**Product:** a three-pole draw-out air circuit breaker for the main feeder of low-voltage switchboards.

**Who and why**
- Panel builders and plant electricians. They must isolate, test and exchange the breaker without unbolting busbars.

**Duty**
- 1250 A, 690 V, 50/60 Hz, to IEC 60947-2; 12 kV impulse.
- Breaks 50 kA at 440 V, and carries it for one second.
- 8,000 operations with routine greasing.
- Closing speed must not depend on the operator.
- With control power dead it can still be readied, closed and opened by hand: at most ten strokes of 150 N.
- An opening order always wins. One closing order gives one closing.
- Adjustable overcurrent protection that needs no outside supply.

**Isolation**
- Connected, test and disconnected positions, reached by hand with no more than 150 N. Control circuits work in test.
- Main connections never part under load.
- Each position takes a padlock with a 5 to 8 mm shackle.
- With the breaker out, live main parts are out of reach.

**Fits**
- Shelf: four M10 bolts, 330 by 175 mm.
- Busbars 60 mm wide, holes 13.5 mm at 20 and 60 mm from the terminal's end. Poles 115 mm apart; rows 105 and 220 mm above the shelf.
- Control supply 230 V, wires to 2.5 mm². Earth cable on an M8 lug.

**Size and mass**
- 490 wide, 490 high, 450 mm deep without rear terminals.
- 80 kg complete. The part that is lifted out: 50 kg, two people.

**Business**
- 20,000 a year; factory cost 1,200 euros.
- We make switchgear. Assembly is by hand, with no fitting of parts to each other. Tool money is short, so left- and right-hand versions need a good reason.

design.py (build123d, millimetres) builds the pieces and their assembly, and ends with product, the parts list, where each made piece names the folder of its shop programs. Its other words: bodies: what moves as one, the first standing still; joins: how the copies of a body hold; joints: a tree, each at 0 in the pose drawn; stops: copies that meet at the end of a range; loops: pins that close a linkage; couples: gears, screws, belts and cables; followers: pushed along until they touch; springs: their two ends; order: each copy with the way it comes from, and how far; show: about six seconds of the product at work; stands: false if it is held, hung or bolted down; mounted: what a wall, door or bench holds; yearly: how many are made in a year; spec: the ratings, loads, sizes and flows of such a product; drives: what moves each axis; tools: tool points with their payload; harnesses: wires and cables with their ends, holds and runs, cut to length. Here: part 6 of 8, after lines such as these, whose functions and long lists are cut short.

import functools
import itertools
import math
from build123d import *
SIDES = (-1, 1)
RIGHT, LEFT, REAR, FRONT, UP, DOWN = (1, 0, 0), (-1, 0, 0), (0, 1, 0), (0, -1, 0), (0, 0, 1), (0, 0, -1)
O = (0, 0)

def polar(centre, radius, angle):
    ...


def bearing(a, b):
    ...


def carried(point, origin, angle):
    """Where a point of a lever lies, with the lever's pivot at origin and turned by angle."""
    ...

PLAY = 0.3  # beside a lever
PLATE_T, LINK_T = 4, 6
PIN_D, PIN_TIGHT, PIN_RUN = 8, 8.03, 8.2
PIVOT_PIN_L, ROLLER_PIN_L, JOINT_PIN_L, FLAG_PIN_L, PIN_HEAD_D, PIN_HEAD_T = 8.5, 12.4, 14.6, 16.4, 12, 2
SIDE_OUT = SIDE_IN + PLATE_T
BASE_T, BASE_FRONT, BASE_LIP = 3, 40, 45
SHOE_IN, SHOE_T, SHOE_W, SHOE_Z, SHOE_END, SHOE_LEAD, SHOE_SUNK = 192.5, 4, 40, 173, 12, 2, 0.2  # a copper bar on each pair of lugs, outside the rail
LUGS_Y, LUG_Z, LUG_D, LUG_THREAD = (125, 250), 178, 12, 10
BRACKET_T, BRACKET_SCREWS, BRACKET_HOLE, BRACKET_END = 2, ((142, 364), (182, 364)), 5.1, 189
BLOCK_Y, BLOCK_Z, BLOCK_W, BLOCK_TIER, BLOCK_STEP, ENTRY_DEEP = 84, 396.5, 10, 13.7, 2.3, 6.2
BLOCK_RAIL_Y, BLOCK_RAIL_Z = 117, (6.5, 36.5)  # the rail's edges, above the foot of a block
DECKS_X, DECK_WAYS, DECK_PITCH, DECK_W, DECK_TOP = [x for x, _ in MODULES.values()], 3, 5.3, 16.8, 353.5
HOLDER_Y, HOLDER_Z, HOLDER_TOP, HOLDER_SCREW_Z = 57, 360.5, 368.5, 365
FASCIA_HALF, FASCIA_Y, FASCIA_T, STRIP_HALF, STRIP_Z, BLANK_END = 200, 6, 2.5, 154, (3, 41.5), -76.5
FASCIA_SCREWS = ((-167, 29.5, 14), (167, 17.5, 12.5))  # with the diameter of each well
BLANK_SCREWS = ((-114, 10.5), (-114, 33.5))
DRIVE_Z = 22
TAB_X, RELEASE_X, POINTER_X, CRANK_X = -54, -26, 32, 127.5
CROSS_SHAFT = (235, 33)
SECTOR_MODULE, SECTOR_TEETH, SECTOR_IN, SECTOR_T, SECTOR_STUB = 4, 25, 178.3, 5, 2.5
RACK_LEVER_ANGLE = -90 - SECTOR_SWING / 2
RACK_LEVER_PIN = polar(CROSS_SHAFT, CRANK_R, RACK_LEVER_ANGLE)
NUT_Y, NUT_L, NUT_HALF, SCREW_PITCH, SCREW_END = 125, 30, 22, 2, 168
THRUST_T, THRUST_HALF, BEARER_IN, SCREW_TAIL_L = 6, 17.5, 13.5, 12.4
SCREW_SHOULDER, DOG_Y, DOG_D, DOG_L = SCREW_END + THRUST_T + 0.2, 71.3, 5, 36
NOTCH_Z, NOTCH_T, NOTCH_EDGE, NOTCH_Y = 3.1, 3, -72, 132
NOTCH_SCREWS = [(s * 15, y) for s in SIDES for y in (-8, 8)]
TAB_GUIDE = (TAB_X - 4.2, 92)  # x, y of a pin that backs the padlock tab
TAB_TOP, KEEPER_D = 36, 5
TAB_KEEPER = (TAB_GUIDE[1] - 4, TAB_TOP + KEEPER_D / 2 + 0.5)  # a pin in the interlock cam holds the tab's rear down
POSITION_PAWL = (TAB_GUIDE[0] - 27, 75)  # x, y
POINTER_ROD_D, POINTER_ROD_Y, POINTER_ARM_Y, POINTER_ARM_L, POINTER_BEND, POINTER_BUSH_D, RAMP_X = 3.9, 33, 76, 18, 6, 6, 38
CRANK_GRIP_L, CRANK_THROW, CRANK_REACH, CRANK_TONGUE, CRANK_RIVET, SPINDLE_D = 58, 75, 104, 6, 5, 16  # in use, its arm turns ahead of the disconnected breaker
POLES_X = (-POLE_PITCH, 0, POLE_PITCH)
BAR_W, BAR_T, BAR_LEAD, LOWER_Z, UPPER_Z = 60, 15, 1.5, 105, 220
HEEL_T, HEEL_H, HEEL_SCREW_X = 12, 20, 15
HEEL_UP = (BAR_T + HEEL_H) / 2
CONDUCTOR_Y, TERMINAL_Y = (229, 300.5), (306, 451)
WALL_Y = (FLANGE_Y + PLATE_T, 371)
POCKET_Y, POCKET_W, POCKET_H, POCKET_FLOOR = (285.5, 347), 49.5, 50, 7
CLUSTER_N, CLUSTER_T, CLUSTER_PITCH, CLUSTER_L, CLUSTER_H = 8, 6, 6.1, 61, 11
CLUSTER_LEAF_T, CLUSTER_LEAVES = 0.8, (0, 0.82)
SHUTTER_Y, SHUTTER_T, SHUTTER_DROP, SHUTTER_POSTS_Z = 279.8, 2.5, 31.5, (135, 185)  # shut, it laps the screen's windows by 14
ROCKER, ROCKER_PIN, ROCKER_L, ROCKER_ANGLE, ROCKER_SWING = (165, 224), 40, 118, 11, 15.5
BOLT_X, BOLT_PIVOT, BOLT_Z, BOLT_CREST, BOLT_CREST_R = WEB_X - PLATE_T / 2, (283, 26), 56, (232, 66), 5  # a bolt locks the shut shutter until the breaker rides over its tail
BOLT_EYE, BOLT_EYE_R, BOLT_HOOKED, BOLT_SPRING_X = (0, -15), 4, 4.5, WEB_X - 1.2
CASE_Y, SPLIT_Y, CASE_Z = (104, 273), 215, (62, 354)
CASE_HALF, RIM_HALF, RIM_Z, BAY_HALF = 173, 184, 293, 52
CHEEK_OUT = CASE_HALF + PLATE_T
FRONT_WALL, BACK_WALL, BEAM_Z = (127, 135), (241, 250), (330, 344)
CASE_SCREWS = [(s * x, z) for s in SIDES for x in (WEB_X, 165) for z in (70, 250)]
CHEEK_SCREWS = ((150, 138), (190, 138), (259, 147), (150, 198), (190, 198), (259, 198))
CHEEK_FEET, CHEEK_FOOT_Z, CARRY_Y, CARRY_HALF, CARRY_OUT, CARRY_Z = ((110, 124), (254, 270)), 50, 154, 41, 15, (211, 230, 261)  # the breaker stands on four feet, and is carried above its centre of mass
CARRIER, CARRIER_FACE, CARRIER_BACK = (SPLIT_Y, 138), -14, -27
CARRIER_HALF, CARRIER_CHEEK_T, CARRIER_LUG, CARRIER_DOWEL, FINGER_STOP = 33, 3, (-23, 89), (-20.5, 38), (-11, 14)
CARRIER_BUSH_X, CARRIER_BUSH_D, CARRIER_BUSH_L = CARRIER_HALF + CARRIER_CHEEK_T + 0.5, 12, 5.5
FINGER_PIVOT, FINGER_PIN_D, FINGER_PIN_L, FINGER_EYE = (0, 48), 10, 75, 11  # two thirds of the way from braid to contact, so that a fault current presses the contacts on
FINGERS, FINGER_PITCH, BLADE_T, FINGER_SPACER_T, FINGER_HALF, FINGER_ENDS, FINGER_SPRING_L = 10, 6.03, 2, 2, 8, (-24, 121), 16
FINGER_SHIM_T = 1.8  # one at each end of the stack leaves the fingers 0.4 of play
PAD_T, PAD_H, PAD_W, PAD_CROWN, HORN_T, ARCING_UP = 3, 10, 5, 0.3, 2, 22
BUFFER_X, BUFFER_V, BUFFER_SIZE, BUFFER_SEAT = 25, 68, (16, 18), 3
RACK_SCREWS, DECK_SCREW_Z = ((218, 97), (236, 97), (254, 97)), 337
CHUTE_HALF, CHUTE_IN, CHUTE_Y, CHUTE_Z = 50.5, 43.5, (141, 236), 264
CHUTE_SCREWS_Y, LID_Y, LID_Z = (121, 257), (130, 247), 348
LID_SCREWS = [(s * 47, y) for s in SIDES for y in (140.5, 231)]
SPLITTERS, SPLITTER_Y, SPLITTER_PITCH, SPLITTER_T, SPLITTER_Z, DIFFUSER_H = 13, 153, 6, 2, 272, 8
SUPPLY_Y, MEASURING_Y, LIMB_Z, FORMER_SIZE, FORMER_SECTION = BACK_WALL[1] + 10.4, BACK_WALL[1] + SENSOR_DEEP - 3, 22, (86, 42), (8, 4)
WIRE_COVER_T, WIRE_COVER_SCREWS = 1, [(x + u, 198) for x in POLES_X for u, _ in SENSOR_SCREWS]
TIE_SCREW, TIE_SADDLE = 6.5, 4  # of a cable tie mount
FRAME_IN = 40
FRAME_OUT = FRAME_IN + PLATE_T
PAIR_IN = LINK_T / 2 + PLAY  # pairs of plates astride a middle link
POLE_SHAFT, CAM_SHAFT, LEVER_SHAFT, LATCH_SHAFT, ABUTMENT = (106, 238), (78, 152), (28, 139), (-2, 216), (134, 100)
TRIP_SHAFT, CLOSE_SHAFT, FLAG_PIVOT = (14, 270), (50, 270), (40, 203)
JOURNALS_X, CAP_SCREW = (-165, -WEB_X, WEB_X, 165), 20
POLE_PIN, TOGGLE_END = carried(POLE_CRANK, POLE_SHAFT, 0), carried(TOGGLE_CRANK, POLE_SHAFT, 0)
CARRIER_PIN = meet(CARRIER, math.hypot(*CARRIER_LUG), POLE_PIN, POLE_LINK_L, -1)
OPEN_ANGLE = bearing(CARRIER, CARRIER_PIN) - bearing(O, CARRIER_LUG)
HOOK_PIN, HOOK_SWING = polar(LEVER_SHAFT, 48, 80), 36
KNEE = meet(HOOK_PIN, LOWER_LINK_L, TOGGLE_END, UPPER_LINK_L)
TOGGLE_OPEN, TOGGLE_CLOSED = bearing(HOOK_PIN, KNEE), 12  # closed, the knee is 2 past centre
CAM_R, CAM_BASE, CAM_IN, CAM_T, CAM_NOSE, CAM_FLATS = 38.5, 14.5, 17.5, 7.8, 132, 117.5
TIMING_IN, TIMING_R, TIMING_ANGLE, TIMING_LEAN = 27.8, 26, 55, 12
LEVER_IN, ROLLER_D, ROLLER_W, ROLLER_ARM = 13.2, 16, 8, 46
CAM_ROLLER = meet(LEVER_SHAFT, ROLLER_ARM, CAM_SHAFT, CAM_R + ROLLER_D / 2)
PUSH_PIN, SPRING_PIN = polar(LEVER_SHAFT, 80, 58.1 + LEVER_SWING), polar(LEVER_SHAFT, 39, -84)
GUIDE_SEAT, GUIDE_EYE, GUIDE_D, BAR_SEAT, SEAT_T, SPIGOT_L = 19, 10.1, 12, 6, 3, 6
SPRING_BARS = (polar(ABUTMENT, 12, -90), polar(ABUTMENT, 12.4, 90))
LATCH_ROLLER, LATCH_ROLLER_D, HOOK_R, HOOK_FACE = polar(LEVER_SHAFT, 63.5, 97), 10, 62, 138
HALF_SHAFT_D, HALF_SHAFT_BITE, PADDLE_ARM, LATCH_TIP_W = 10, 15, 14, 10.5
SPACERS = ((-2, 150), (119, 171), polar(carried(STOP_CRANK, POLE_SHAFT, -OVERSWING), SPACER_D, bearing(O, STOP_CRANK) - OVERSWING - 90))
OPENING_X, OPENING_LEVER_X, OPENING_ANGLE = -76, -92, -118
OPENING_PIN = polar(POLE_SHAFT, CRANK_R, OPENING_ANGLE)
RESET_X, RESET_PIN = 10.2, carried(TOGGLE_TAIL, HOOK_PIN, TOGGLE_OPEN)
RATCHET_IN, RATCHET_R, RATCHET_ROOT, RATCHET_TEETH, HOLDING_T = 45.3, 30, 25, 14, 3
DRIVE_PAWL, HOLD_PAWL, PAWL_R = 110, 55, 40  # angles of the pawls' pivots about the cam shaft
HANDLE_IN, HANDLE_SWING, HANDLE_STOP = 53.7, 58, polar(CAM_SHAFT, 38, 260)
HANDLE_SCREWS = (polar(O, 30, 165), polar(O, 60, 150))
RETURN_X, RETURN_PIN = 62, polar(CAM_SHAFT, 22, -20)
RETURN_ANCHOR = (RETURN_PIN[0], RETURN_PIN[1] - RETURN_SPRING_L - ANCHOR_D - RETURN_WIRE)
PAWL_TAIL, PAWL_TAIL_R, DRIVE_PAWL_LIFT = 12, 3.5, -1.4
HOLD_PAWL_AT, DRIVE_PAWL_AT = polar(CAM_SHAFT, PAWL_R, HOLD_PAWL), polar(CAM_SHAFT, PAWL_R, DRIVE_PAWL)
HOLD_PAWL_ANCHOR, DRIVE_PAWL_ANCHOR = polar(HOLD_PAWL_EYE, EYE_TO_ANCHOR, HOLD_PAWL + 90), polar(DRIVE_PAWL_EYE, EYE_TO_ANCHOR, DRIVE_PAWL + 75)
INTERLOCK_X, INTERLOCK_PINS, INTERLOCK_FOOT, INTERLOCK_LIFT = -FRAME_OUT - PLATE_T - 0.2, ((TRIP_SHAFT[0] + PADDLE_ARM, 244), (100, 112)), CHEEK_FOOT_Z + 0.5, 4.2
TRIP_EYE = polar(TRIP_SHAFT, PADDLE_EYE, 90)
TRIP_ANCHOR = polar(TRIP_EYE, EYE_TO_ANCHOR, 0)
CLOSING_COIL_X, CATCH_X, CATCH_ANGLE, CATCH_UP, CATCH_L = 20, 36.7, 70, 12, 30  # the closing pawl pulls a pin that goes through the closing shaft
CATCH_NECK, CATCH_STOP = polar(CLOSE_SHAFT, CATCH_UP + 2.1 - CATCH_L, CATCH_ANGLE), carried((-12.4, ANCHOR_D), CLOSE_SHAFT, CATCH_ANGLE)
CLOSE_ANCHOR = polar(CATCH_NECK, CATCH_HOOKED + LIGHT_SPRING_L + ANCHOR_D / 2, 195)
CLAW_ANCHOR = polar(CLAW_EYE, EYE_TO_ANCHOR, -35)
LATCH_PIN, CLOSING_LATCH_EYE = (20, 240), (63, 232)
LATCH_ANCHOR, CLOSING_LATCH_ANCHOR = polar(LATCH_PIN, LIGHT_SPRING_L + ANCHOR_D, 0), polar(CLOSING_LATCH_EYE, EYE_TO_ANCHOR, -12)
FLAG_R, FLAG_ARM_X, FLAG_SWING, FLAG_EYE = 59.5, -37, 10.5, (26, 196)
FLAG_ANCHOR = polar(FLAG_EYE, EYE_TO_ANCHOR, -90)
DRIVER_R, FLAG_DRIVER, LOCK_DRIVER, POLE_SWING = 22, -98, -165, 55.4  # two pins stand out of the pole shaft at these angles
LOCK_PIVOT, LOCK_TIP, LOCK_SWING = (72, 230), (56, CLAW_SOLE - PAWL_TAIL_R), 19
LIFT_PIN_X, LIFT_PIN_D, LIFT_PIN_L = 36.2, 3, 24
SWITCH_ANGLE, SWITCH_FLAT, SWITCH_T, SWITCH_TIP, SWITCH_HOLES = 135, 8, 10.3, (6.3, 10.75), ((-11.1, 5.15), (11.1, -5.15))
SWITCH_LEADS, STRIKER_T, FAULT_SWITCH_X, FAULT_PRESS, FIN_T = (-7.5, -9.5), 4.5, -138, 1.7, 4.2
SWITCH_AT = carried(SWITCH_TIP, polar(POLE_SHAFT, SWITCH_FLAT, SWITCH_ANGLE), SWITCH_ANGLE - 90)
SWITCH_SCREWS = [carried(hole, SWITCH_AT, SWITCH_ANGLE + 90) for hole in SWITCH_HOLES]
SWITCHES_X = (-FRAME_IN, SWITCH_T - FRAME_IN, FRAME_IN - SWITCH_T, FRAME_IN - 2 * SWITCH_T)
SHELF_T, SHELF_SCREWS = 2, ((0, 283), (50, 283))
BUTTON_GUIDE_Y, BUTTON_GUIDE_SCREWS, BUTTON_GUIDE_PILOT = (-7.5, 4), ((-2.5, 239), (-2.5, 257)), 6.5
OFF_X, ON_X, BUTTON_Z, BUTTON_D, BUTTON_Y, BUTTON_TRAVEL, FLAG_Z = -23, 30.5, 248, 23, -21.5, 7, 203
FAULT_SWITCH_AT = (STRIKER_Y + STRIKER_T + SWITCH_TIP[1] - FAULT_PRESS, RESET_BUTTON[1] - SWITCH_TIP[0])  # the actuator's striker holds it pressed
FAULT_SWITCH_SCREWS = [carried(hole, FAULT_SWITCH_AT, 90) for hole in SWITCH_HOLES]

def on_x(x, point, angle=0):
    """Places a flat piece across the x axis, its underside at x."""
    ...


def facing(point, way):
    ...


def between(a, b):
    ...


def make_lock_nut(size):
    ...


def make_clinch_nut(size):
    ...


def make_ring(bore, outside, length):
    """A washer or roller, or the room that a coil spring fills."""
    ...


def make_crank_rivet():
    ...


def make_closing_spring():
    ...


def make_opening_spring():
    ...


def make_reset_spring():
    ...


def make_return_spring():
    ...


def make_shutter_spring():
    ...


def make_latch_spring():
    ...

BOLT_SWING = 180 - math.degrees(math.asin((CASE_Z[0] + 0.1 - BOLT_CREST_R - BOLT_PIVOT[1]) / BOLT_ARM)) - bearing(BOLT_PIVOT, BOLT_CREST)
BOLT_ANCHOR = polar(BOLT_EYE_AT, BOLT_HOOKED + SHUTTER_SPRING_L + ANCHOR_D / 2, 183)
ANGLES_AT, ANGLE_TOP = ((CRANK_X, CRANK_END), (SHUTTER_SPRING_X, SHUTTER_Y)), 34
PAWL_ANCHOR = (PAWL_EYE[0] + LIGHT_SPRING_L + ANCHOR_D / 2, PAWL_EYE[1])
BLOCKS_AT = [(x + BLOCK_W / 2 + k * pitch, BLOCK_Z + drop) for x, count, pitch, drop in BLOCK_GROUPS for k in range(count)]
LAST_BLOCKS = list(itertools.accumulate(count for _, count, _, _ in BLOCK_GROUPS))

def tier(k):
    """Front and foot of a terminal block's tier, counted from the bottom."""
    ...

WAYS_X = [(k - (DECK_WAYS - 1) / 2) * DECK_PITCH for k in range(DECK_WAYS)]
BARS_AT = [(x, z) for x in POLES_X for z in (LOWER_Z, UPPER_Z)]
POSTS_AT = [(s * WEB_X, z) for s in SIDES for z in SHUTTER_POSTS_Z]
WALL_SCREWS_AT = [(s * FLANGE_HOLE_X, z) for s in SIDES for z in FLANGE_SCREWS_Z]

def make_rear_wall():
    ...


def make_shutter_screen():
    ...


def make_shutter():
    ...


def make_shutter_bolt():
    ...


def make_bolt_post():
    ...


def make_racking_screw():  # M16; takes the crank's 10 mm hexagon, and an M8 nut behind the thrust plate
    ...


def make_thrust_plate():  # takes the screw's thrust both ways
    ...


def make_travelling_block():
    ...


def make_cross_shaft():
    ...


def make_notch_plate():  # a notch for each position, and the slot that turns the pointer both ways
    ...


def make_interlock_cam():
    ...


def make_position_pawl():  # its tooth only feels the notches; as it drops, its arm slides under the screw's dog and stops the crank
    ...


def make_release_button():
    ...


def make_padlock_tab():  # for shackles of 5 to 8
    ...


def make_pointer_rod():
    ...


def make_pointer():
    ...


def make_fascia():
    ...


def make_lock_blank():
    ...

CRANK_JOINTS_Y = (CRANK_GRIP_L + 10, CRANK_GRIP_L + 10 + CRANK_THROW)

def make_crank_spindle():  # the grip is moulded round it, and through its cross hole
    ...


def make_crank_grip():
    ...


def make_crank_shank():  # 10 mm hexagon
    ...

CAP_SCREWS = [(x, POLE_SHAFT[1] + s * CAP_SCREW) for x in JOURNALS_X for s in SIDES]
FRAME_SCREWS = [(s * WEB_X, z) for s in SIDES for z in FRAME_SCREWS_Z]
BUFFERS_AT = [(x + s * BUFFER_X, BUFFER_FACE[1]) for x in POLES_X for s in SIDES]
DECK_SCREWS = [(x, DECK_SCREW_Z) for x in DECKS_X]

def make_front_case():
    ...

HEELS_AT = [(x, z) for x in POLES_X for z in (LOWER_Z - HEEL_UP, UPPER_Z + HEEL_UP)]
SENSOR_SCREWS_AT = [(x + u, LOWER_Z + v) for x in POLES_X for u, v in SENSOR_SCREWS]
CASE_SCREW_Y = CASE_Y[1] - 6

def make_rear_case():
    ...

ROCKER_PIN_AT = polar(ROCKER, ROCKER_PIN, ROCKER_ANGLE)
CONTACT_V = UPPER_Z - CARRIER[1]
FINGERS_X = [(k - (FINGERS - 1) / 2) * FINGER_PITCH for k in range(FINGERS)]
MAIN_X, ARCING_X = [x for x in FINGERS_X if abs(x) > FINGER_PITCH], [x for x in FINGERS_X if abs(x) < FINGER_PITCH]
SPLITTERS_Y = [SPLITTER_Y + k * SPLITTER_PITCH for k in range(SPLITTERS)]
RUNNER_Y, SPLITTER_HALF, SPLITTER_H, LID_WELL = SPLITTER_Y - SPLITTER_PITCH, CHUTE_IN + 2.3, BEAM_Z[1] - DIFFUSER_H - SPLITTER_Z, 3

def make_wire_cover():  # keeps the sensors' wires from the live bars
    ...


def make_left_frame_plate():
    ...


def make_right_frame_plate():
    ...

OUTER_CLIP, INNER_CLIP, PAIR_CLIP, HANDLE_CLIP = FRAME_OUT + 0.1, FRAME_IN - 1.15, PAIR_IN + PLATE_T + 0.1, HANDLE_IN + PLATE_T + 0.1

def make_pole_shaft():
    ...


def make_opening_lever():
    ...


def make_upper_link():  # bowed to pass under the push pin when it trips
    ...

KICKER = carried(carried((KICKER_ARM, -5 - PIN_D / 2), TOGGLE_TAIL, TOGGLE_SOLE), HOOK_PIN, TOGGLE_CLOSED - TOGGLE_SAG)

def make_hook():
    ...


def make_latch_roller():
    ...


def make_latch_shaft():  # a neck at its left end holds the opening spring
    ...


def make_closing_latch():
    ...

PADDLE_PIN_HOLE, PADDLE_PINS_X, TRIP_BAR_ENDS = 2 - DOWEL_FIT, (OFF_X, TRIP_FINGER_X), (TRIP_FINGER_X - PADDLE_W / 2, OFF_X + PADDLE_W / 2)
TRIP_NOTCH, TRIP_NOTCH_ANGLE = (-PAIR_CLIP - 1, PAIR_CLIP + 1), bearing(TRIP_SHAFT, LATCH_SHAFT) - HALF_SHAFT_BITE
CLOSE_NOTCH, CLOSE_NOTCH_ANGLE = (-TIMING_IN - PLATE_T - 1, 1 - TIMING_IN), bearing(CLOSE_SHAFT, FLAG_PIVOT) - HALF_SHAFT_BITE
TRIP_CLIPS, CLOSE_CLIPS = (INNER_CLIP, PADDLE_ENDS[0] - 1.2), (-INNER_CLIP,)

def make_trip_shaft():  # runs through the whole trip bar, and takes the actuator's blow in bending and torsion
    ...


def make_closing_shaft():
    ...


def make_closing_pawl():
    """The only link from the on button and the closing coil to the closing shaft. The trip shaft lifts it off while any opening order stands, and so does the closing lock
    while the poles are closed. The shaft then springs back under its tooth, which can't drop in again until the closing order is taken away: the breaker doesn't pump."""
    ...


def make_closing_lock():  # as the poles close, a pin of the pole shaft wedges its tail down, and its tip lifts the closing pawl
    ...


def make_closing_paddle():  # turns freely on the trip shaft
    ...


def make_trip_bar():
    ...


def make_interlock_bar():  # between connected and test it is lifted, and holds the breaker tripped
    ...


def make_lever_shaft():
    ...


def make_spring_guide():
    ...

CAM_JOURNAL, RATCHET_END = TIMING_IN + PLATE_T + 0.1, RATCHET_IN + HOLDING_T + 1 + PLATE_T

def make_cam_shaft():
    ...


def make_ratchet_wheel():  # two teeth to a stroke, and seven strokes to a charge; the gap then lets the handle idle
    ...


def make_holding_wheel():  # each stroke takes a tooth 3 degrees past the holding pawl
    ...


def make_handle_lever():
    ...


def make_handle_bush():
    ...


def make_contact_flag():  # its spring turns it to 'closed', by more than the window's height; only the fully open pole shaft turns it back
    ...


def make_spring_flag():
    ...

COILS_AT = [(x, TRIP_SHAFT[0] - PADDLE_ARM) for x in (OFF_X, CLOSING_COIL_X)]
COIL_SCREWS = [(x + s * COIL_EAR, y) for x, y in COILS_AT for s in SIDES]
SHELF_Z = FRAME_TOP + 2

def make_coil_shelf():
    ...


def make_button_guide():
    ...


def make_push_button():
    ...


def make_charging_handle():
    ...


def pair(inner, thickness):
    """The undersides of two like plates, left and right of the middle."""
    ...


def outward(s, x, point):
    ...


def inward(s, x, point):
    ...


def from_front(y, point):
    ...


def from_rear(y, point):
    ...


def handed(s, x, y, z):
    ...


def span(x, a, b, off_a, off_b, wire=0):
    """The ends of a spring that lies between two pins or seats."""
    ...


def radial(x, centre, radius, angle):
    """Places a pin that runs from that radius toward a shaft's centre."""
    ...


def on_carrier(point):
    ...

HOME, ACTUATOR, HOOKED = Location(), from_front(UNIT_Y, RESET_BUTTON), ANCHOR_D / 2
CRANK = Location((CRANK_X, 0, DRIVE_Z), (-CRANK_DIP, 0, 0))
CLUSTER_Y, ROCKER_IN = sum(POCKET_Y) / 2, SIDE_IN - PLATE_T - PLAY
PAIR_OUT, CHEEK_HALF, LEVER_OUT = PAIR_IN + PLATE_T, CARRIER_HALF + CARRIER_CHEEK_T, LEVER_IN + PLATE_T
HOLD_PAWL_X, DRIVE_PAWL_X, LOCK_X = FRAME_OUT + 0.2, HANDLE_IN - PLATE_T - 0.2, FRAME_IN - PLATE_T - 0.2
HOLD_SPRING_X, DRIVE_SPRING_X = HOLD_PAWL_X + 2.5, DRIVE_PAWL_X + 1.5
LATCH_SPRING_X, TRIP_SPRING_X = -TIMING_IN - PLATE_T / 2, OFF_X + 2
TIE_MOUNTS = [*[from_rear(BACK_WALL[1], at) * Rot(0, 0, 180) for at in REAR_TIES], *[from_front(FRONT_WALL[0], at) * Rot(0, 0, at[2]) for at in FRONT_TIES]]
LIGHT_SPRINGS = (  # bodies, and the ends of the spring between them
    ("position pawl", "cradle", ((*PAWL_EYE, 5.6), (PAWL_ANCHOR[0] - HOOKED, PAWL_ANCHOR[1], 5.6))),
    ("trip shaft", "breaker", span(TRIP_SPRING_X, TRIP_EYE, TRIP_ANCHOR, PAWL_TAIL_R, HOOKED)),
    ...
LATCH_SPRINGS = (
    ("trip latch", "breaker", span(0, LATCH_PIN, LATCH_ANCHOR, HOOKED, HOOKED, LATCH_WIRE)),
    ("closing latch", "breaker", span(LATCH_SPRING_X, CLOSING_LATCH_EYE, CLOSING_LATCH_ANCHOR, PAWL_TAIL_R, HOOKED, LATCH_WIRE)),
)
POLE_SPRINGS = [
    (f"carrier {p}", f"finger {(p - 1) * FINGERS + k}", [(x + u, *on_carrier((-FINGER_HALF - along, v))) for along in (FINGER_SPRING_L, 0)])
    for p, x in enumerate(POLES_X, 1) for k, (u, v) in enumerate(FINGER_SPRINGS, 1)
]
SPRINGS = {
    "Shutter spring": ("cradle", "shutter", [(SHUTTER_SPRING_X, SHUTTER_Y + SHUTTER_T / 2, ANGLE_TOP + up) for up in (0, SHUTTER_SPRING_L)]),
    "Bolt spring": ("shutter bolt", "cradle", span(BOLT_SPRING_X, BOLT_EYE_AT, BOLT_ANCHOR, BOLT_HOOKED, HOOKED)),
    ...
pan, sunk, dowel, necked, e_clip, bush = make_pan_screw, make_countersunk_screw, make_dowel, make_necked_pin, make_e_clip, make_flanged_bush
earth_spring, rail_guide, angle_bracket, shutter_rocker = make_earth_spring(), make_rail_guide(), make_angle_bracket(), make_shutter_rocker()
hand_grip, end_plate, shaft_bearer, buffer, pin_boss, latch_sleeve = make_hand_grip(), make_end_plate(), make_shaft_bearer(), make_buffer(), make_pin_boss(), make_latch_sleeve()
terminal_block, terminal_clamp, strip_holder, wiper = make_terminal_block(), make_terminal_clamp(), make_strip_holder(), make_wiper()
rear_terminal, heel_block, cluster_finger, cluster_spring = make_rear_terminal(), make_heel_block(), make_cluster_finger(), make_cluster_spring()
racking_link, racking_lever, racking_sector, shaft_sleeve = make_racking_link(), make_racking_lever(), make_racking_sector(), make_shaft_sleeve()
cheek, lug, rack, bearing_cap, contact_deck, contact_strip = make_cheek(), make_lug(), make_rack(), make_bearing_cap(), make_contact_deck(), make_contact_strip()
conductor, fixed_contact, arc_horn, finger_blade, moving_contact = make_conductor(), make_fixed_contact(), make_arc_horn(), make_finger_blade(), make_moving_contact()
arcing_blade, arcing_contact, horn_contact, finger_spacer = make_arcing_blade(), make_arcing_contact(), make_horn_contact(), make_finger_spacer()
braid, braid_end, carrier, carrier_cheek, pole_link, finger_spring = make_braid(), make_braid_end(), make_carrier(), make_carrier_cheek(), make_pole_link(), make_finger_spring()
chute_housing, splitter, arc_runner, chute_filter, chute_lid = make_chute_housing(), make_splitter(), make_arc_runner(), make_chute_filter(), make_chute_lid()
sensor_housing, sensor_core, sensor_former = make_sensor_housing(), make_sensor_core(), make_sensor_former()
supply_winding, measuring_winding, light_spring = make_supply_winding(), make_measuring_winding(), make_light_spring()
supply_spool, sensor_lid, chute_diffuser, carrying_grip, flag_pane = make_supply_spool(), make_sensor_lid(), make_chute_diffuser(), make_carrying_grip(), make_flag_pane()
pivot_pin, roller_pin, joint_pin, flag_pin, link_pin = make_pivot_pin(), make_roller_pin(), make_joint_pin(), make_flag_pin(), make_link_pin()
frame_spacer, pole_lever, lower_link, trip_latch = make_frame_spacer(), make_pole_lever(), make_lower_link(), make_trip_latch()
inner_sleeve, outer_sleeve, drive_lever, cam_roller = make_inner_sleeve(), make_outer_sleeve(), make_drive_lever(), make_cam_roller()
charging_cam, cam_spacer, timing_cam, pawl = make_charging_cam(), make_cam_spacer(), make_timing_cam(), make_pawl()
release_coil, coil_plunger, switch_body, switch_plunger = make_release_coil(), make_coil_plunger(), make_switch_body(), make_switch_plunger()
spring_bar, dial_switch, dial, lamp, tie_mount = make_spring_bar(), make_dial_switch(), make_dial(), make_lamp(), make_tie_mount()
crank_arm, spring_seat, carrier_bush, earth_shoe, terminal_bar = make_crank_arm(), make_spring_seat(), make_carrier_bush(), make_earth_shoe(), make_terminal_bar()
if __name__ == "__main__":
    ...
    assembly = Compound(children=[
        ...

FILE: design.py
        *[Location((x, BLOCK_RAIL_Y, z)) * Pos(0, *tier(k)) * terminal_bar for x, z in BLOCKS_AT for k in range(3)],  # Terminal bar
        *[Location((x, BLOCK_RAIL_Y, z)) * Pos(0, *tier(k)) * terminal_clamp for x, z in BLOCKS_AT for k in range(3)],  # Terminal clamp
        *[Location((x + BLOCK_W / 2 - 0.05, BLOCK_RAIL_Y, z)) * end_plate for x, z in (BLOCKS_AT[k - 1] for k in LAST_BLOCKS)],  # End plate
        *[Location((x, 0, 0)) * strip_holder for x in DECKS_X],  # Strip holder
        *[Location((x + u, 0, 0)) * contact_strip for x in DECKS_X for u in WAYS_X],  # Contact strip
        *[from_rear(BLOCK_RAIL_Y + BRACKET_T, (x, HOLDER_SCREW_Z)) * pan(2.9, 6.5) for x in DECKS_X],  # Holder screw
        HOME * make_rear_wall(),  # Rear wall-1
        *[from_rear(WALL_Y[1], at) * pan(6, 12) for at in WALL_SCREWS_AT],  # Wall screw
        *[Location((x, TERMINAL_Y[0], z)) * rear_terminal for x, z in BARS_AT],  # Rear terminal
        *[Location((x, POCKET_Y[1] + POCKET_FLOOR, z + HEEL_UP)) * heel_block for x, z in BARS_AT],  # Terminal heel
        *[from_front(POCKET_Y[1], (x + s * HEEL_SCREW_X, z + HEEL_UP)) * sunk(6, 20) for x, z in BARS_AT for s in SIDES],  # Terminal screw
        *[on_x(x + (k - (CLUSTER_N - 1) / 2) * CLUSTER_PITCH - CLUSTER_T / 2, (CLUSTER_Y, z + s * BAR_T / 2), 90 - 90 * s) * cluster_finger for x, z in BARS_AT for s in SIDES for k in range(CLUSTER_N)],  # Cluster finger
        *[Location((x, CLUSTER_Y, z + s * (BAR_T / 2 + CLUSTER_H + up)), (0, 90 - 90 * s, 0)) * cluster_spring for x, z in BARS_AT for s in SIDES for up in CLUSTER_LEAVES],  # Cluster spring
        from_front(POCKET_Y[0], O) * make_shutter_screen(),  # Shutter screen-1
        from_front(SHUTTER_Y + SHUTTER_T, O) * make_shutter(),  # Shutter-1
        *[from_front(POCKET_Y[0] - 6, at) * bush(6, 4, 12) for at in POSTS_AT],  # Shutter bush
        *[from_front(POCKET_Y[0] - 7, at) * pan(4.2, 19) for at in POSTS_AT],  # Shutter screw
        between(*SPRINGS["Shutter spring"][2]) * make_shutter_spring(),  # Shutter spring-1
        on_x(BOLT_X, BOLT_PIVOT, BOLT_SWING) * make_shutter_bolt(),  # Shutter bolt-1
        on_x(BOLT_X + PLATE_T + PLAY, (BOLT_PIVOT[0], 0)) * make_bolt_post(),  # Bolt post-1
        inward(1, BOLT_X + 2 * PLATE_T + PLAY - PIVOT_PIN_L, BOLT_PIVOT) * pivot_pin,  # Bolt pivot-1
        Location((BOLT_SPRING_X, *BOLT_ANCHOR)) * necked(4, 10),  # Bolt anchor-1
        between(*SPRINGS["Bolt spring"][2]) * make_shutter_spring(),  # Bolt spring-1
        *[on_x(x, ROCKER, ROCKER_ANGLE) * shutter_rocker for x in pair(ROCKER_IN, PLATE_T)],  # Shutter rocker
        *[inward(s, SIDE_OUT - PIVOT_PIN_L, ROCKER) * pivot_pin for s in SIDES],  # Rocker pivot
        *[inward(s, ROCKER_IN + PLATE_T, ROCKER_PIN_AT) * dowel(8, 26) for s in SIDES],  # Rocker pin
        *[Location((*at, BASE_T)) * angle_bracket for at in ANGLES_AT],  # Angle bracket
        from_front(SCREW_END + THRUST_T, O) * make_thrust_plate(),  # Thrust plate-1
        *[on_x(x, O) * shaft_bearer for x in pair(BEARER_IN, PLATE_T)],  # Shaft bearer
        from_rear(BASE_FRONT + BASE_T, (0, DRIVE_Z)) * bush(16, 12, 24),  # Front bush-1
        from_front(SCREW_END, (0, DRIVE_Z)) * bush(10, 7, 18),  # Rear bush-1
        from_rear(0, (0, DRIVE_Z)) * make_racking_screw(),  # Racking screw-1
        on_x(-DOG_L / 2, (DOG_Y, DRIVE_Z)) * dowel(DOG_D, DOG_L),  # Screw dog-1
        from_rear(SCREW_SHOULDER, (0, DRIVE_Z)) * make_ring(8.4, 16, 1.6),  # Thrust washer-1
        from_rear(SCREW_SHOULDER + 1.6, (0, DRIVE_Z)) * make_lock_nut(8),  # Thrust nut-1
        Location((0, NUT_Y, DRIVE_Z)) * make_travelling_block(),  # Travelling block-1
        *[outward(s, NUT_HALF - 11, (NUT_Y, DRIVE_Z)) * dowel(8, 16) for s in SIDES],  # Block pin
        *[on_x(x, (NUT_Y, DRIVE_Z), bearing((NUT_Y, DRIVE_Z), RACK_LEVER_PIN)) * racking_link for x in pair(NUT_HALF + PLAY, PLATE_T)],  # Racking link
        on_x(-26, RACK_LEVER_PIN) * dowel(8, 52),  # Racking pin-1
        on_x(0, CROSS_SHAFT) * make_cross_shaft(),  # Cross shaft-1
        *[on_x(x, CROSS_SHAFT, RACK_LEVER_ANGLE) * racking_lever for x in pair(NUT_HALF - PLATE_T, PLATE_T)],  # Racking lever
        *[on_x(x, CROSS_SHAFT) * racking_sector for x in pair(SECTOR_IN, SECTOR_T)],  # Racking sector
        *[outward(s, SECTOR_IN + SECTOR_T, CROSS_SHAFT) * shaft_sleeve for s in SIDES],  # Shaft sleeve
        Location((0, 0, NOTCH_Z)) * make_notch_plate(),  # Notch plate-1
        *[facing((x, NUT_Y + y, NOTCH_Z), DOWN) * sunk(3, 10) for x, y in NOTCH_SCREWS],  # Notch screw
        HOME * make_interlock_cam(),  # Interlock cam-1
        Location((*POSITION_PAWL, BASE_T + 0.1)) * make_position_pawl(),  # Position pawl-1
        Location((*POSITION_PAWL, BASE_T + PLATE_T + 0.2)) * make_ring(8.4, 16, 1.6),  # Pawl washer-1
        Location((*POSITION_PAWL, BASE_T + PLATE_T + 1.8)) * pivot_pin,  # Position pivot-1
        Location((*PAWL_ANCHOR, 6)) * necked(4, 8),  # Position anchor-1
        Location((*TAB_GUIDE, 0)) * dowel(4, 12),  # Tab guide-1
        Location((RELEASE_X, 0, DRIVE_Z)) * make_release_button(),  # Release button-1
        on_x(TAB_X - 2, O) * make_padlock_tab(),  # Padlock tab-1
        facing((INTERLOCK_X + (PLATE_T + BASE_T) / 2, *TAB_KEEPER), LEFT) * dowel(KEEPER_D, 14),  # Tab keeper-1
        Location((POINTER_X, 0, DRIVE_Z)) * make_pointer_rod(),  # Pointer rod-1
        from_front(BASE_FRONT, (POINTER_X, DRIVE_Z)) * bush(POINTER_BUSH_D - 2, 12, 9.5),  # Pointer bush-1
        Location((POINTER_X, 0, DRIVE_Z)) * make_pointer(),  # Pointer-1

        HOME * make_fascia(),  # Fascia-1
        *[from_front(BASE_FRONT - FASCIA_T, at) * pan(5, 8) for at in FASCIA_SCREWS],  # Fascia screw
        *[from_rear(BASE_FRONT + BASE_T, at) * make_clinch_nut(5) for at in FASCIA_SCREWS],  # Fascia nut
        HOME * make_lock_blank(),  # Lock blank-1
        *[from_front(3.5, at) * pan(2.9, 9.5) for at in BLANK_SCREWS],  # Blank screw
        CRANK * from_rear(0, O) * make_crank_grip(),  # Crank grip-1
        CRANK * from_rear(0, O) * make_crank_spindle(),  # Crank spindle-1
        *[CRANK * on_x(x, (CRANK_JOINTS_Y[0], 0)) * crank_arm for x in pair(CRANK_TONGUE / 2, PLATE_T)],  # Crank arm
        CRANK * from_rear(CRANK_JOINTS_Y[1], O) * make_crank_shank(),  # Crank shank-1
        *[CRANK * on_x(CRANK_TONGUE / 2 + PLATE_T, (y, 0)) * make_crank_rivet() for y in CRANK_JOINTS_Y],  # Crank rivet
        HOME * make_front_case(),  # Front case-1
        *[Location((x, FRONT_WALL[1] - BUFFER_SEAT, z)) * buffer for x, z in BUFFERS_AT],  # Buffer
        HOME * make_rear_case(),  # Rear case-1
        *[from_rear(CASE_SCREW_Y, at) * pan(6.3, 70) for at in CASE_SCREWS],  # Case screw
        *[on_x(x, O) * cheek for x in pair(CASE_HALF, PLATE_T)],  # Cheek
        *[outward(s, CHEEK_OUT, at) * pan(4.8, 16) for s in SIDES for at in CHEEK_SCREWS],  # Cheek screw
        *[outward(s, CHEEK_OUT, (y, LUG_Z)) * lug for s in SIDES for y in LUGS_Y],  # Lug
        *[Location((s * SHOE_IN, sum(LUGS_Y) / 2, SHOE_Z), (0, 0, 90 - 90 * s)) * earth_shoe for s in SIDES],  # Earth shoe
        *[outward(s, SHOE_IN + SHOE_T - SHOE_SUNK, (y, LUG_Z)) * sunk(5, 12) for s in SIDES for y in LUGS_Y],  # Shoe screw
        *[Location((s * CHEEK_OUT, CARRY_Y, 0), (0, 0, 90 - 90 * s)) * carrying_grip for s in SIDES],  # Carrying grip
        *[on_x(x, O) * rack for x in pair(CHEEK_OUT, LINK_T)],  # Rack
        *[outward(s, CHEEK_OUT + LINK_T, at) * pan(5, 10) for s in SIDES for at in RACK_SCREWS],  # Rack screw
        *[Location((x, 0, 0)) * contact_deck for x in DECKS_X],  # Contact deck
        *[Location((x + u, 0, 0)) * wiper for x in DECKS_X for u in WAYS_X],  # Wiper
        *[from_front(CASE_Y[0] - 3, at) * pan(2.9, 13) for at in DECK_SCREWS],  # Deck screw
        *[place * tie_mount for place in TIE_MOUNTS],  # Tie mount
        *[place * Pos(0, TIE_SCREW, 1.5) * pan(2.9, 6.5) for place in TIE_MOUNTS],  # Mount screw
        *[Location((x, CONDUCTOR_Y[0], z)) * conductor for x, z in BARS_AT],  # Conductor
        *[Location((x, CONDUCTOR_Y[0], z)) * heel_block for x, z in HEELS_AT],  # Heel block
        *[from_rear(BACK_WALL[1], (x + s * HEEL_SCREW_X, z)) * sunk(6, 20) for x, z in HEELS_AT for s in SIDES],  # Heel screw
        *[Location((x, CONDUCTOR_Y[0], UPPER_Z)) * fixed_contact for x in POLES_X],  # Fixed contact
        *[Location((x, CONDUCTOR_Y[0], UPPER_Z)) * arc_horn for x in POLES_X],  # Arc horn
        *[on_x(x + u + w, CARRIER, OPEN_ANGLE) * finger_blade for x in POLES_X for u in MAIN_X for w in pair(0, BLADE_T)],  # Finger blade
        *[on_x(x + u, on_carrier((FINGER_HALF, CONTACT_V)), OPEN_ANGLE) * moving_contact for x in POLES_X for u in MAIN_X],  # Moving contact
        *[on_x(x + u + w, CARRIER, OPEN_ANGLE) * arcing_blade for x in POLES_X for u in ARCING_X for w in pair(0, BLADE_T)],  # Arcing blade
        *[on_x(x + u, on_carrier((FINGER_HALF, CONTACT_V + ARCING_UP)), OPEN_ANGLE) * arcing_contact for x in POLES_X for u in ARCING_X],  # Arcing contact
        *[Location((x, CONDUCTOR_Y[0] - HORN_T, UPPER_Z + ARCING_UP)) * horn_contact for x in POLES_X],  # Horn contact
        *[Location((x + u, *CARRIER)) * braid for x in POLES_X for u in FINGERS_X],  # Braid
        *[on_x(x + u, CARRIER, OPEN_ANGLE) * braid_end for x in POLES_X for u in FINGERS_X],  # Braid end
        *[on_x(x, CARRIER, OPEN_ANGLE) * carrier for x in POLES_X],  # Carrier
        *[on_x(x + w, CARRIER, OPEN_ANGLE) * carrier_cheek for x in POLES_X for w in pair(CARRIER_HALF, CARRIER_CHEEK_T)],  # Carrier cheek
        *[on_x(x - CHEEK_HALF, on_carrier(at)) * dowel(6, 72) for x in POLES_X for at in (FINGER_STOP, CARRIER_DOWEL)],  # Carrier dowel
        *[inward(s, s * x + CARRIER_HALF, CARRIER) * pivot_pin for x in POLES_X for s in SIDES],  # Carrier pivot
        *[outward(s, s * x + CARRIER_BUSH_X, CARRIER) * carrier_bush for x in POLES_X for s in SIDES],  # Carrier bush
        *[on_x(x - FINGER_PIN_L / 2, on_carrier(FINGER_PIVOT)) * dowel(FINGER_PIN_D, FINGER_PIN_L) for x in POLES_X],  # Finger pin
        *[on_x(x + (k - FINGERS / 2) * FINGER_PITCH - FINGER_SPACER_T / 2, on_carrier(FINGER_PIVOT)) * finger_spacer for x in POLES_X for k in range(FINGERS + 1)],  # Finger spacer
        *[inward(s, s * x + CARRIER_HALF, on_carrier(FINGER_PIVOT)) * make_ring(FINGER_PIN_D + 0.1, 16, FINGER_SHIM_T) for x in POLES_X for s in SIDES],  # Finger shim
        *[on_x(x - CHEEK_HALF, CARRIER_PIN) * dowel(PIN_D, 2 * CHEEK_HALF) for x in POLES_X],  # Carrier pin
        *[between(*ends) * finger_spring for _, _, ends in POLE_SPRINGS],  # Finger spring
        *[on_x(x - LINK_T / 2, POLE_PIN, bearing(POLE_PIN, CARRIER_PIN)) * pole_link for x in POLES_X],  # Pole link
        *[Location((x, 0, 0)) * chute_housing for x in POLES_X],  # Chute housing
        *[Location((x, y, SPLITTER_Z)) * splitter for x in POLES_X for y in SPLITTERS_Y],  # Splitter
        *[Location((x, RUNNER_Y, SPLITTER_Z)) * arc_runner for x in POLES_X],  # Arc runner
        *[Location((x, 0, 0)) * chute_diffuser for x in POLES_X],  # Chute diffuser
        *[Location((x, sum(CHUTE_Y) / 2, BEAM_Z[1])) * chute_filter for x in POLES_X],  # Chute filter
        *[Location((x, 0, 0)) * chute_lid for x in POLES_X],  # Chute lid
        *[Location((x + u, y, CASE_Z[1] - LID_WELL)) * pan(2.9, 13) for x in POLES_X for u, y in LID_SCREWS],  # Lid screw
        *[Location((x, y, LID_Z)) * pan(4.8, 16) for x in POLES_X for y in CHUTE_SCREWS_Y],  # Chute screw
        *[Location((x, BACK_WALL[1], LOWER_Z)) * sensor_housing for x in POLES_X],  # Sensor housing
        *[handed(s, s * x, SUPPLY_Y, LOWER_Z) * sensor_core for x in POLES_X for s in SIDES],  # Sensor core
        *[Location((x, MEASURING_Y, LOWER_Z)) * sensor_former for x in POLES_X],  # Sensor former
        *[Location((x, SUPPLY_Y, LOWER_Z + s * LIMB_Z)) * supply_spool for x in POLES_X for s in SIDES],  # Supply spool
        *[Location((x, SUPPLY_Y, LOWER_Z + s * LIMB_Z)) * supply_winding for x in POLES_X for s in SIDES],  # Supply winding
        *[Location((x, BACK_WALL[1], LOWER_Z)) * sensor_lid for x in POLES_X],  # Sensor lid
        *[Location((x, MEASURING_Y, LOWER_Z)) * measuring_winding for x in POLES_X],  # Measuring winding
        *[from_rear(CASE_Y[1] + 2, at) * pan(2.9, 13) for at in SENSOR_SCREWS_AT],  # Sensor screw
        from_front(CASE_Y[1] + WIRE_COVER_T, O) * make_wire_cover(),  # Wire cover-1
        *[from_rear(CASE_Y[1] + WIRE_COVER_T, at) * pan(2.9, 9.5) for at in WIRE_COVER_SCREWS],  # Wire cover screw
        on_x(0, POLE_SHAFT, SWITCH_ANGLE) * make_pole_shaft(),  # Pole shaft-1
        *[on_x(x + w, POLE_SHAFT) * pole_lever for x in POLES_X for w in pair(PAIR_IN, PLATE_T)],  # Pole lever
        on_x(OPENING_LEVER_X, POLE_SHAFT, OPENING_ANGLE) * make_opening_lever(),  # Opening lever-1
        on_x(OPENING_X, OPENING_PIN) * necked(8, 20),  # Opening pin-1
        radial(FLAG_ARM_X, POLE_SHAFT, DRIVER_R, FLAG_DRIVER) * dowel(4, 20),  # Flag driver-1
        between(*SPRINGS["Opening spring"][2]) * make_opening_spring(),  # Opening spring-1
        *[on_x(x + PAIR_OUT, at) * link_pin for x, at in (*zip(POLES_X, [POLE_PIN] * 3), (0, TOGGLE_END))],  # Link pin
        *[facing((x - PAIR_CLIP, *at), LEFT) * e_clip(7) for x, at in (*zip(POLES_X, [POLE_PIN] * 3), (0, TOGGLE_END))],  # Link clip
        *[Location((x, *POLE_SHAFT)) * bearing_cap for x in JOURNALS_X],  # Bearing cap
        *[from_front(POLE_SHAFT[0] - 7, at) * pan(6.3, 25) for at in CAP_SCREWS],  # Cap screw
        HOME * make_left_frame_plate(),  # Left frame plate-1
        HOME * make_right_frame_plate(),  # Right frame plate-1
        *[on_x(x, at) * pin_boss for x, at in ((-FRAME_IN, FLAG_PIVOT), (FRAME_OUT, HANDLE_STOP))],  # Pin boss
        *[from_front(FRONT_WALL[0] - PLATE_T, at) * pan(6.3, 22) for at in FRAME_SCREWS],  # Frame screw
        *[on_x(0, at) * frame_spacer for at in SPACERS],  # Frame spacer
        *[outward(s, FRAME_OUT, at) * pan(6, 12) for s in SIDES for at in SPACERS],  # Spacer screw
        on_x(0, LEVER_SHAFT) * make_lever_shaft(),  # Lever shaft-1
        *[outward(s, OUTER_CLIP, LEVER_SHAFT) * e_clip(9) for s in SIDES],  # Lever clip
        *[outward(s, LINK_T / 2 + 0.1, LEVER_SHAFT) * inner_sleeve for s in SIDES],  # Inner sleeve
        *[outward(s, LEVER_OUT + 0.1, LEVER_SHAFT) * outer_sleeve for s in SIDES],  # Outer sleeve
        on_x(-LINK_T / 2, LEVER_SHAFT) * make_hook(),  # Hook-1
        on_x(-7, KICKER) * dowel(PIN_D, 14),  # Kicker pin-1
        *[on_x(x, HOOK_PIN, TOGGLE_OPEN) * lower_link for x in pair(PAIR_IN, PLATE_T)],  # Lower link
        *[outward(-1, PAIR_OUT, at) * joint_pin for at in (HOOK_PIN, KNEE)],  # Joint pin
        on_x(RESET_X, RESET_PIN) * necked(4, 8),  # Reset pin-1
        between(*SPRINGS["Reset spring"][2]) * make_reset_spring(),  # Reset spring-1
        on_x(-LINK_T / 2, KNEE, bearing(KNEE, TOGGLE_END)) * make_upper_link(),  # Upper link-1
        *[on_x(x, LEVER_SHAFT) * drive_lever for x in pair(LEVER_IN, PLATE_T)],  # Drive lever
        *[on_x(-17, at) * dowel(10, 34) for at in (PUSH_PIN, SPRING_PIN)],  # Drive pin
        *[outward(s, LEVER_OUT + 0.2, CAM_ROLLER) * cam_roller for s in SIDES],  # Cam roller
        *[outward(s, LEVER_IN + ROLLER_PIN_L, CAM_ROLLER) * roller_pin for s in SIDES],  # Roller pin
        between((0, *SPRING_PIN), (0, *ABUTMENT)) * make_spring_guide(),  # Spring guide-1
        *[on_x(0, at) * spring_bar for at in SPRING_BARS],  # Spring bar
        *[between(*span(0, SPRING_PIN, ABUTMENT, GUIDE_SEAT, BAR_SEAT)[::-s]) * spring_seat for s in SIDES],  # Spring seat
        between(*SPRINGS["Closing spring"][2]) * make_closing_spring(),  # Closing spring-1
        on_x(0, CAM_SHAFT, CAM_FLATS + 90) * make_cam_shaft(),  # Cam shaft-1
        *[outward(s, FRAME_OUT, CAM_SHAFT) * bush(16, 12, 24) for s in SIDES],  # Cam bush
        *[on_x(x, CAM_SHAFT) * charging_cam for x in pair(CAM_IN, CAM_T)],  # Charging cam
        *[outward(s, CAM_IN + CAM_T, CAM_SHAFT) * cam_spacer for s in SIDES],  # Cam spacer
        on_x(-TIMING_IN - PLATE_T, CAM_SHAFT, TIMING_ANGLE) * timing_cam,  # Timing cam-1
        on_x(TIMING_IN + PLATE_T, CAM_SHAFT, 2 * CAM_FLATS - TIMING_ANGLE) * Rot(180, 0, 0) * timing_cam,  # Timing cam-2
        *[outward(s, CAM_JOURNAL, CAM_SHAFT) * make_ring(16, 22, 1) for s in SIDES],  # Cam shim
        on_x(RATCHET_IN, CAM_SHAFT) * make_holding_wheel(),  # Holding wheel-1
        on_x(RATCHET_IN + HOLDING_T, CAM_SHAFT) * make_ring(16, 22, 1),  # Ratchet shim-1
        on_x(RATCHET_END - PLATE_T, CAM_SHAFT) * make_ratchet_wheel(),  # Ratchet wheel-1
        on_x(HOLD_PAWL_X, HOLD_PAWL_AT, HOLD_PAWL) * pawl,  # Pawl-1
        on_x(DRIVE_PAWL_X, DRIVE_PAWL_AT, DRIVE_PAWL + DRIVE_PAWL_LIFT) * pawl,  # Pawl-2
        outward(1, FRAME_IN + PIVOT_PIN_L, HOLD_PAWL_AT) * pivot_pin,  # Pivot pin-1
        inward(1, HANDLE_IN + PLATE_T - PIVOT_PIN_L, DRIVE_PAWL_AT) * pivot_pin,  # Pivot pin-2
        on_x(HOLD_SPRING_X, HOLD_PAWL_ANCHOR) * necked(4, 8),  # Pawl anchor-1
        inward(1, DRIVE_SPRING_X, DRIVE_PAWL_ANCHOR) * necked(4, 8),  # Pawl anchor-2
        on_x(HANDLE_IN, CAM_SHAFT) * make_handle_lever(),  # Handle lever-1
        on_x(HANDLE_IN, CAM_SHAFT) * make_handle_bush(),  # Handle bush-1
        on_x(HANDLE_CLIP, CAM_SHAFT, 90) * e_clip(9),  # Handle clip-1
        inward(1, FRAME_IN, HANDLE_STOP) * flag_pin,  # Handle stop-1
        on_x(RETURN_X, RETURN_PIN) * necked(4, 10),  # Return pin-1
        between(*SPRINGS["Return spring"][2]) * make_return_spring(),  # Return spring-1
        on_x(HANDLE_IN + PLATE_T, CAM_SHAFT) * make_charging_handle(),  # Charging handle-1
        *[on_x(HANDLE_IN + 2 * PLATE_T, carried(at, CAM_SHAFT, 0)) * pan(4, 8) for at in HANDLE_SCREWS],  # Handle screw
        on_x(0, LATCH_SHAFT) * make_latch_shaft(),  # Latch shaft-1
        *[outward(s, PAIR_CLIP, LATCH_SHAFT) * latch_sleeve for s in SIDES],  # Latch sleeve
        *[outward(s, OUTER_CLIP, LATCH_SHAFT) * e_clip(8) for s in SIDES],  # Latch clip
        *[on_x(x, LATCH_SHAFT) * trip_latch for x in pair(PAIR_IN, PLATE_T)],  # Trip latch
        on_x(-LINK_T / 2, LATCH_ROLLER) * make_latch_roller(),  # Latch roller-1
        on_x(-7, LATCH_ROLLER) * dowel(5, 14),  # Latch axle-1
        on_x(-7, LATCH_PIN) * dowel(4, 14),  # Latch pin-1
        inward(1, 0, LATCH_ANCHOR) * necked(4, 50),  # Latch anchor-1
        on_x(-TIMING_IN - PLATE_T, FLAG_PIVOT) * make_closing_latch(),  # Closing latch-1
        *[inward(s, FRAME_OUT - FLAG_PIN_L, FLAG_PIVOT) * flag_pin for s in SIDES],  # Flag pin
        on_x(0, FLAG_PIVOT) * make_contact_flag(),  # Contact flag-1
        on_x(0, FLAG_PIVOT) * make_spring_flag(),  # Spring flag-1
        on_x(0, TRIP_SHAFT, TRIP_NOTCH_ANGLE) * make_trip_shaft(),  # Trip shaft-1
        on_x(0, CLOSE_SHAFT, CLOSE_NOTCH_ANGLE) * make_closing_shaft(),  # Closing shaft-1
        *[on_x(x, at, -90) * e_clip(8) for x, at in (*[(x, TRIP_SHAFT) for x in TRIP_CLIPS], (-INNER_CLIP - 1, CLOSE_SHAFT))],  # Half-shaft clip
        on_x(INNER_CLIP, CLOSE_SHAFT) * make_ring(HALF_SHAFT_D + 0.1, 16, 1),  # Catch shim-1
        on_x(0, TRIP_SHAFT) * make_trip_bar(),  # Trip bar-1
        on_x(0, TRIP_SHAFT) * make_closing_paddle(),  # Closing paddle-1
        on_x(CATCH_X - PLATE_T / 2, TRIP_EYE) * make_closing_pawl(),  # Closing pawl-1
        inward(1, FRAME_IN - 0.2, TRIP_EYE) * dowel(4, 12),  # Pawl pin-1
        between((CATCH_X, *CATCH_NECK), (CATCH_X, *polar(CATCH_NECK, -1, CATCH_ANGLE))) * necked(4, CATCH_L),  # Catch pin-1
        inward(1, FRAME_OUT, CATCH_STOP) * dowel(4, 12),  # Catch stop-1
        *[inward(1, CATCH_X, at) * necked(4, 10) for at in (CLOSE_ANCHOR, CLAW_ANCHOR)],  # Catch anchor
        on_x(LOCK_X, LOCK_PIVOT) * make_closing_lock(),  # Closing lock-1
        inward(1, FRAME_OUT - PIVOT_PIN_L, LOCK_PIVOT) * pivot_pin,  # Pivot pin-3
        on_x(FLAG_ARM_X, FLAG_ANCHOR) * necked(4, 8),  # Flag anchor-1
        from_rear(TRIP_SHAFT[0] - HALF_SHAFT_D / 2, (LIFT_PIN_X, TRIP_SHAFT[1])) * dowel(LIFT_PIN_D, LIFT_PIN_L),  # Lift pin-1
        radial(-FLAG_ARM_X, POLE_SHAFT, DRIVER_R, LOCK_DRIVER) * dowel(4, 20),  # Lock driver-1
        on_x(INTERLOCK_X, O) * make_interlock_bar(),  # Interlock bar-1
        *[outward(-1, FRAME_IN + PIVOT_PIN_L, at) * pivot_pin for at in INTERLOCK_PINS],  # Interlock pin
        *[radial(x, TRIP_SHAFT, 7, 45) * dowel(2, 14) for x in PADDLE_PINS_X],  # Paddle pin
        *[on_x(x, at) * necked(4, 25) for x, at in ((TRIP_SPRING_X, TRIP_ANCHOR), (RETURN_X, RETURN_ANCHOR))],  # Spring anchor
        on_x(LATCH_SPRING_X, CLOSING_LATCH_ANCHOR) * necked(4, 16),  # Short anchor-1
        *[between(*ends) * light_spring for _, _, ends in LIGHT_SPRINGS],  # Light spring
        *[between(*ends) * make_latch_spring() for _, _, ends in LATCH_SPRINGS],  # Latch spring
        *[on_x(x, SWITCH_AT, SWITCH_ANGLE + 90) * switch_body for x in SWITCHES_X],  # Switch body
        *[on_x(x, SWITCH_AT, SWITCH_ANGLE + 90) * switch_plunger for x in SWITCHES_X],  # Switch plunger
        on_x(FAULT_SWITCH_X, FAULT_SWITCH_AT, 90) * switch_body,  # Fault switch-1
        on_x(FAULT_SWITCH_X, polar(FAULT_SWITCH_AT, FAULT_PRESS, 0), 90) * switch_plunger,  # Fault switch plunger-1
        *[facing((FAULT_SWITCH_X, *at), LEFT) * pan(3, 20) for at in FAULT_SWITCH_SCREWS],  # Fault switch screw
        *[on_x(FAULT_SWITCH_X + SWITCH_T + FIN_T, at) * make_lock_nut(3) for at in FAULT_SWITCH_SCREWS],  # Fault switch nut
        *[inward(s, FRAME_IN - 2 * SWITCH_T, at) * pan(3, 25) for s in SIDES for at in SWITCH_SCREWS],  # Switch screw
        HOME * make_button_guide(),  # Button guide-1
        *[outward(s, FRAME_OUT, at) * pan(2.9, 9.5) for s in SIDES for at in BUTTON_GUIDE_SCREWS],  # Button guide screw
        from_rear(0, (OFF_X, BUTTON_Z)) * make_push_button(),  # Off button-1
        from_rear(0, (ON_X, BUTTON_Z)) * make_push_button(),  # On button-1
        *[from_rear(BUTTON_GUIDE_Y[1], (x, BUTTON_Z)) * Rot(0, 0, 90) * e_clip(6) for x in (OFF_X, ON_X)],  # Button clip
        HOME * make_coil_shelf(),  # Coil shelf-1

        *[outward(s, FRAME_OUT + SHELF_T, at) * pan(4, 6) for s in SIDES for at in SHELF_SCREWS],  # Shelf screw
        *[Location((*at, SHELF_Z + SHELF_T)) * release_coil for at in COILS_AT],  # Release coil
        *[Location((*at, SHELF_Z + SHELF_T)) * coil_plunger for at in COILS_AT],  # Coil plunger
        *[Location((*at, SHELF_Z + SHELF_T + 2)) * pan(3, 6) for at in COIL_SCREWS],  # Coil screw
        *[facing((*at, SHELF_Z), DOWN) * make_clinch_nut(3) for at in COIL_SCREWS],  # Coil nut
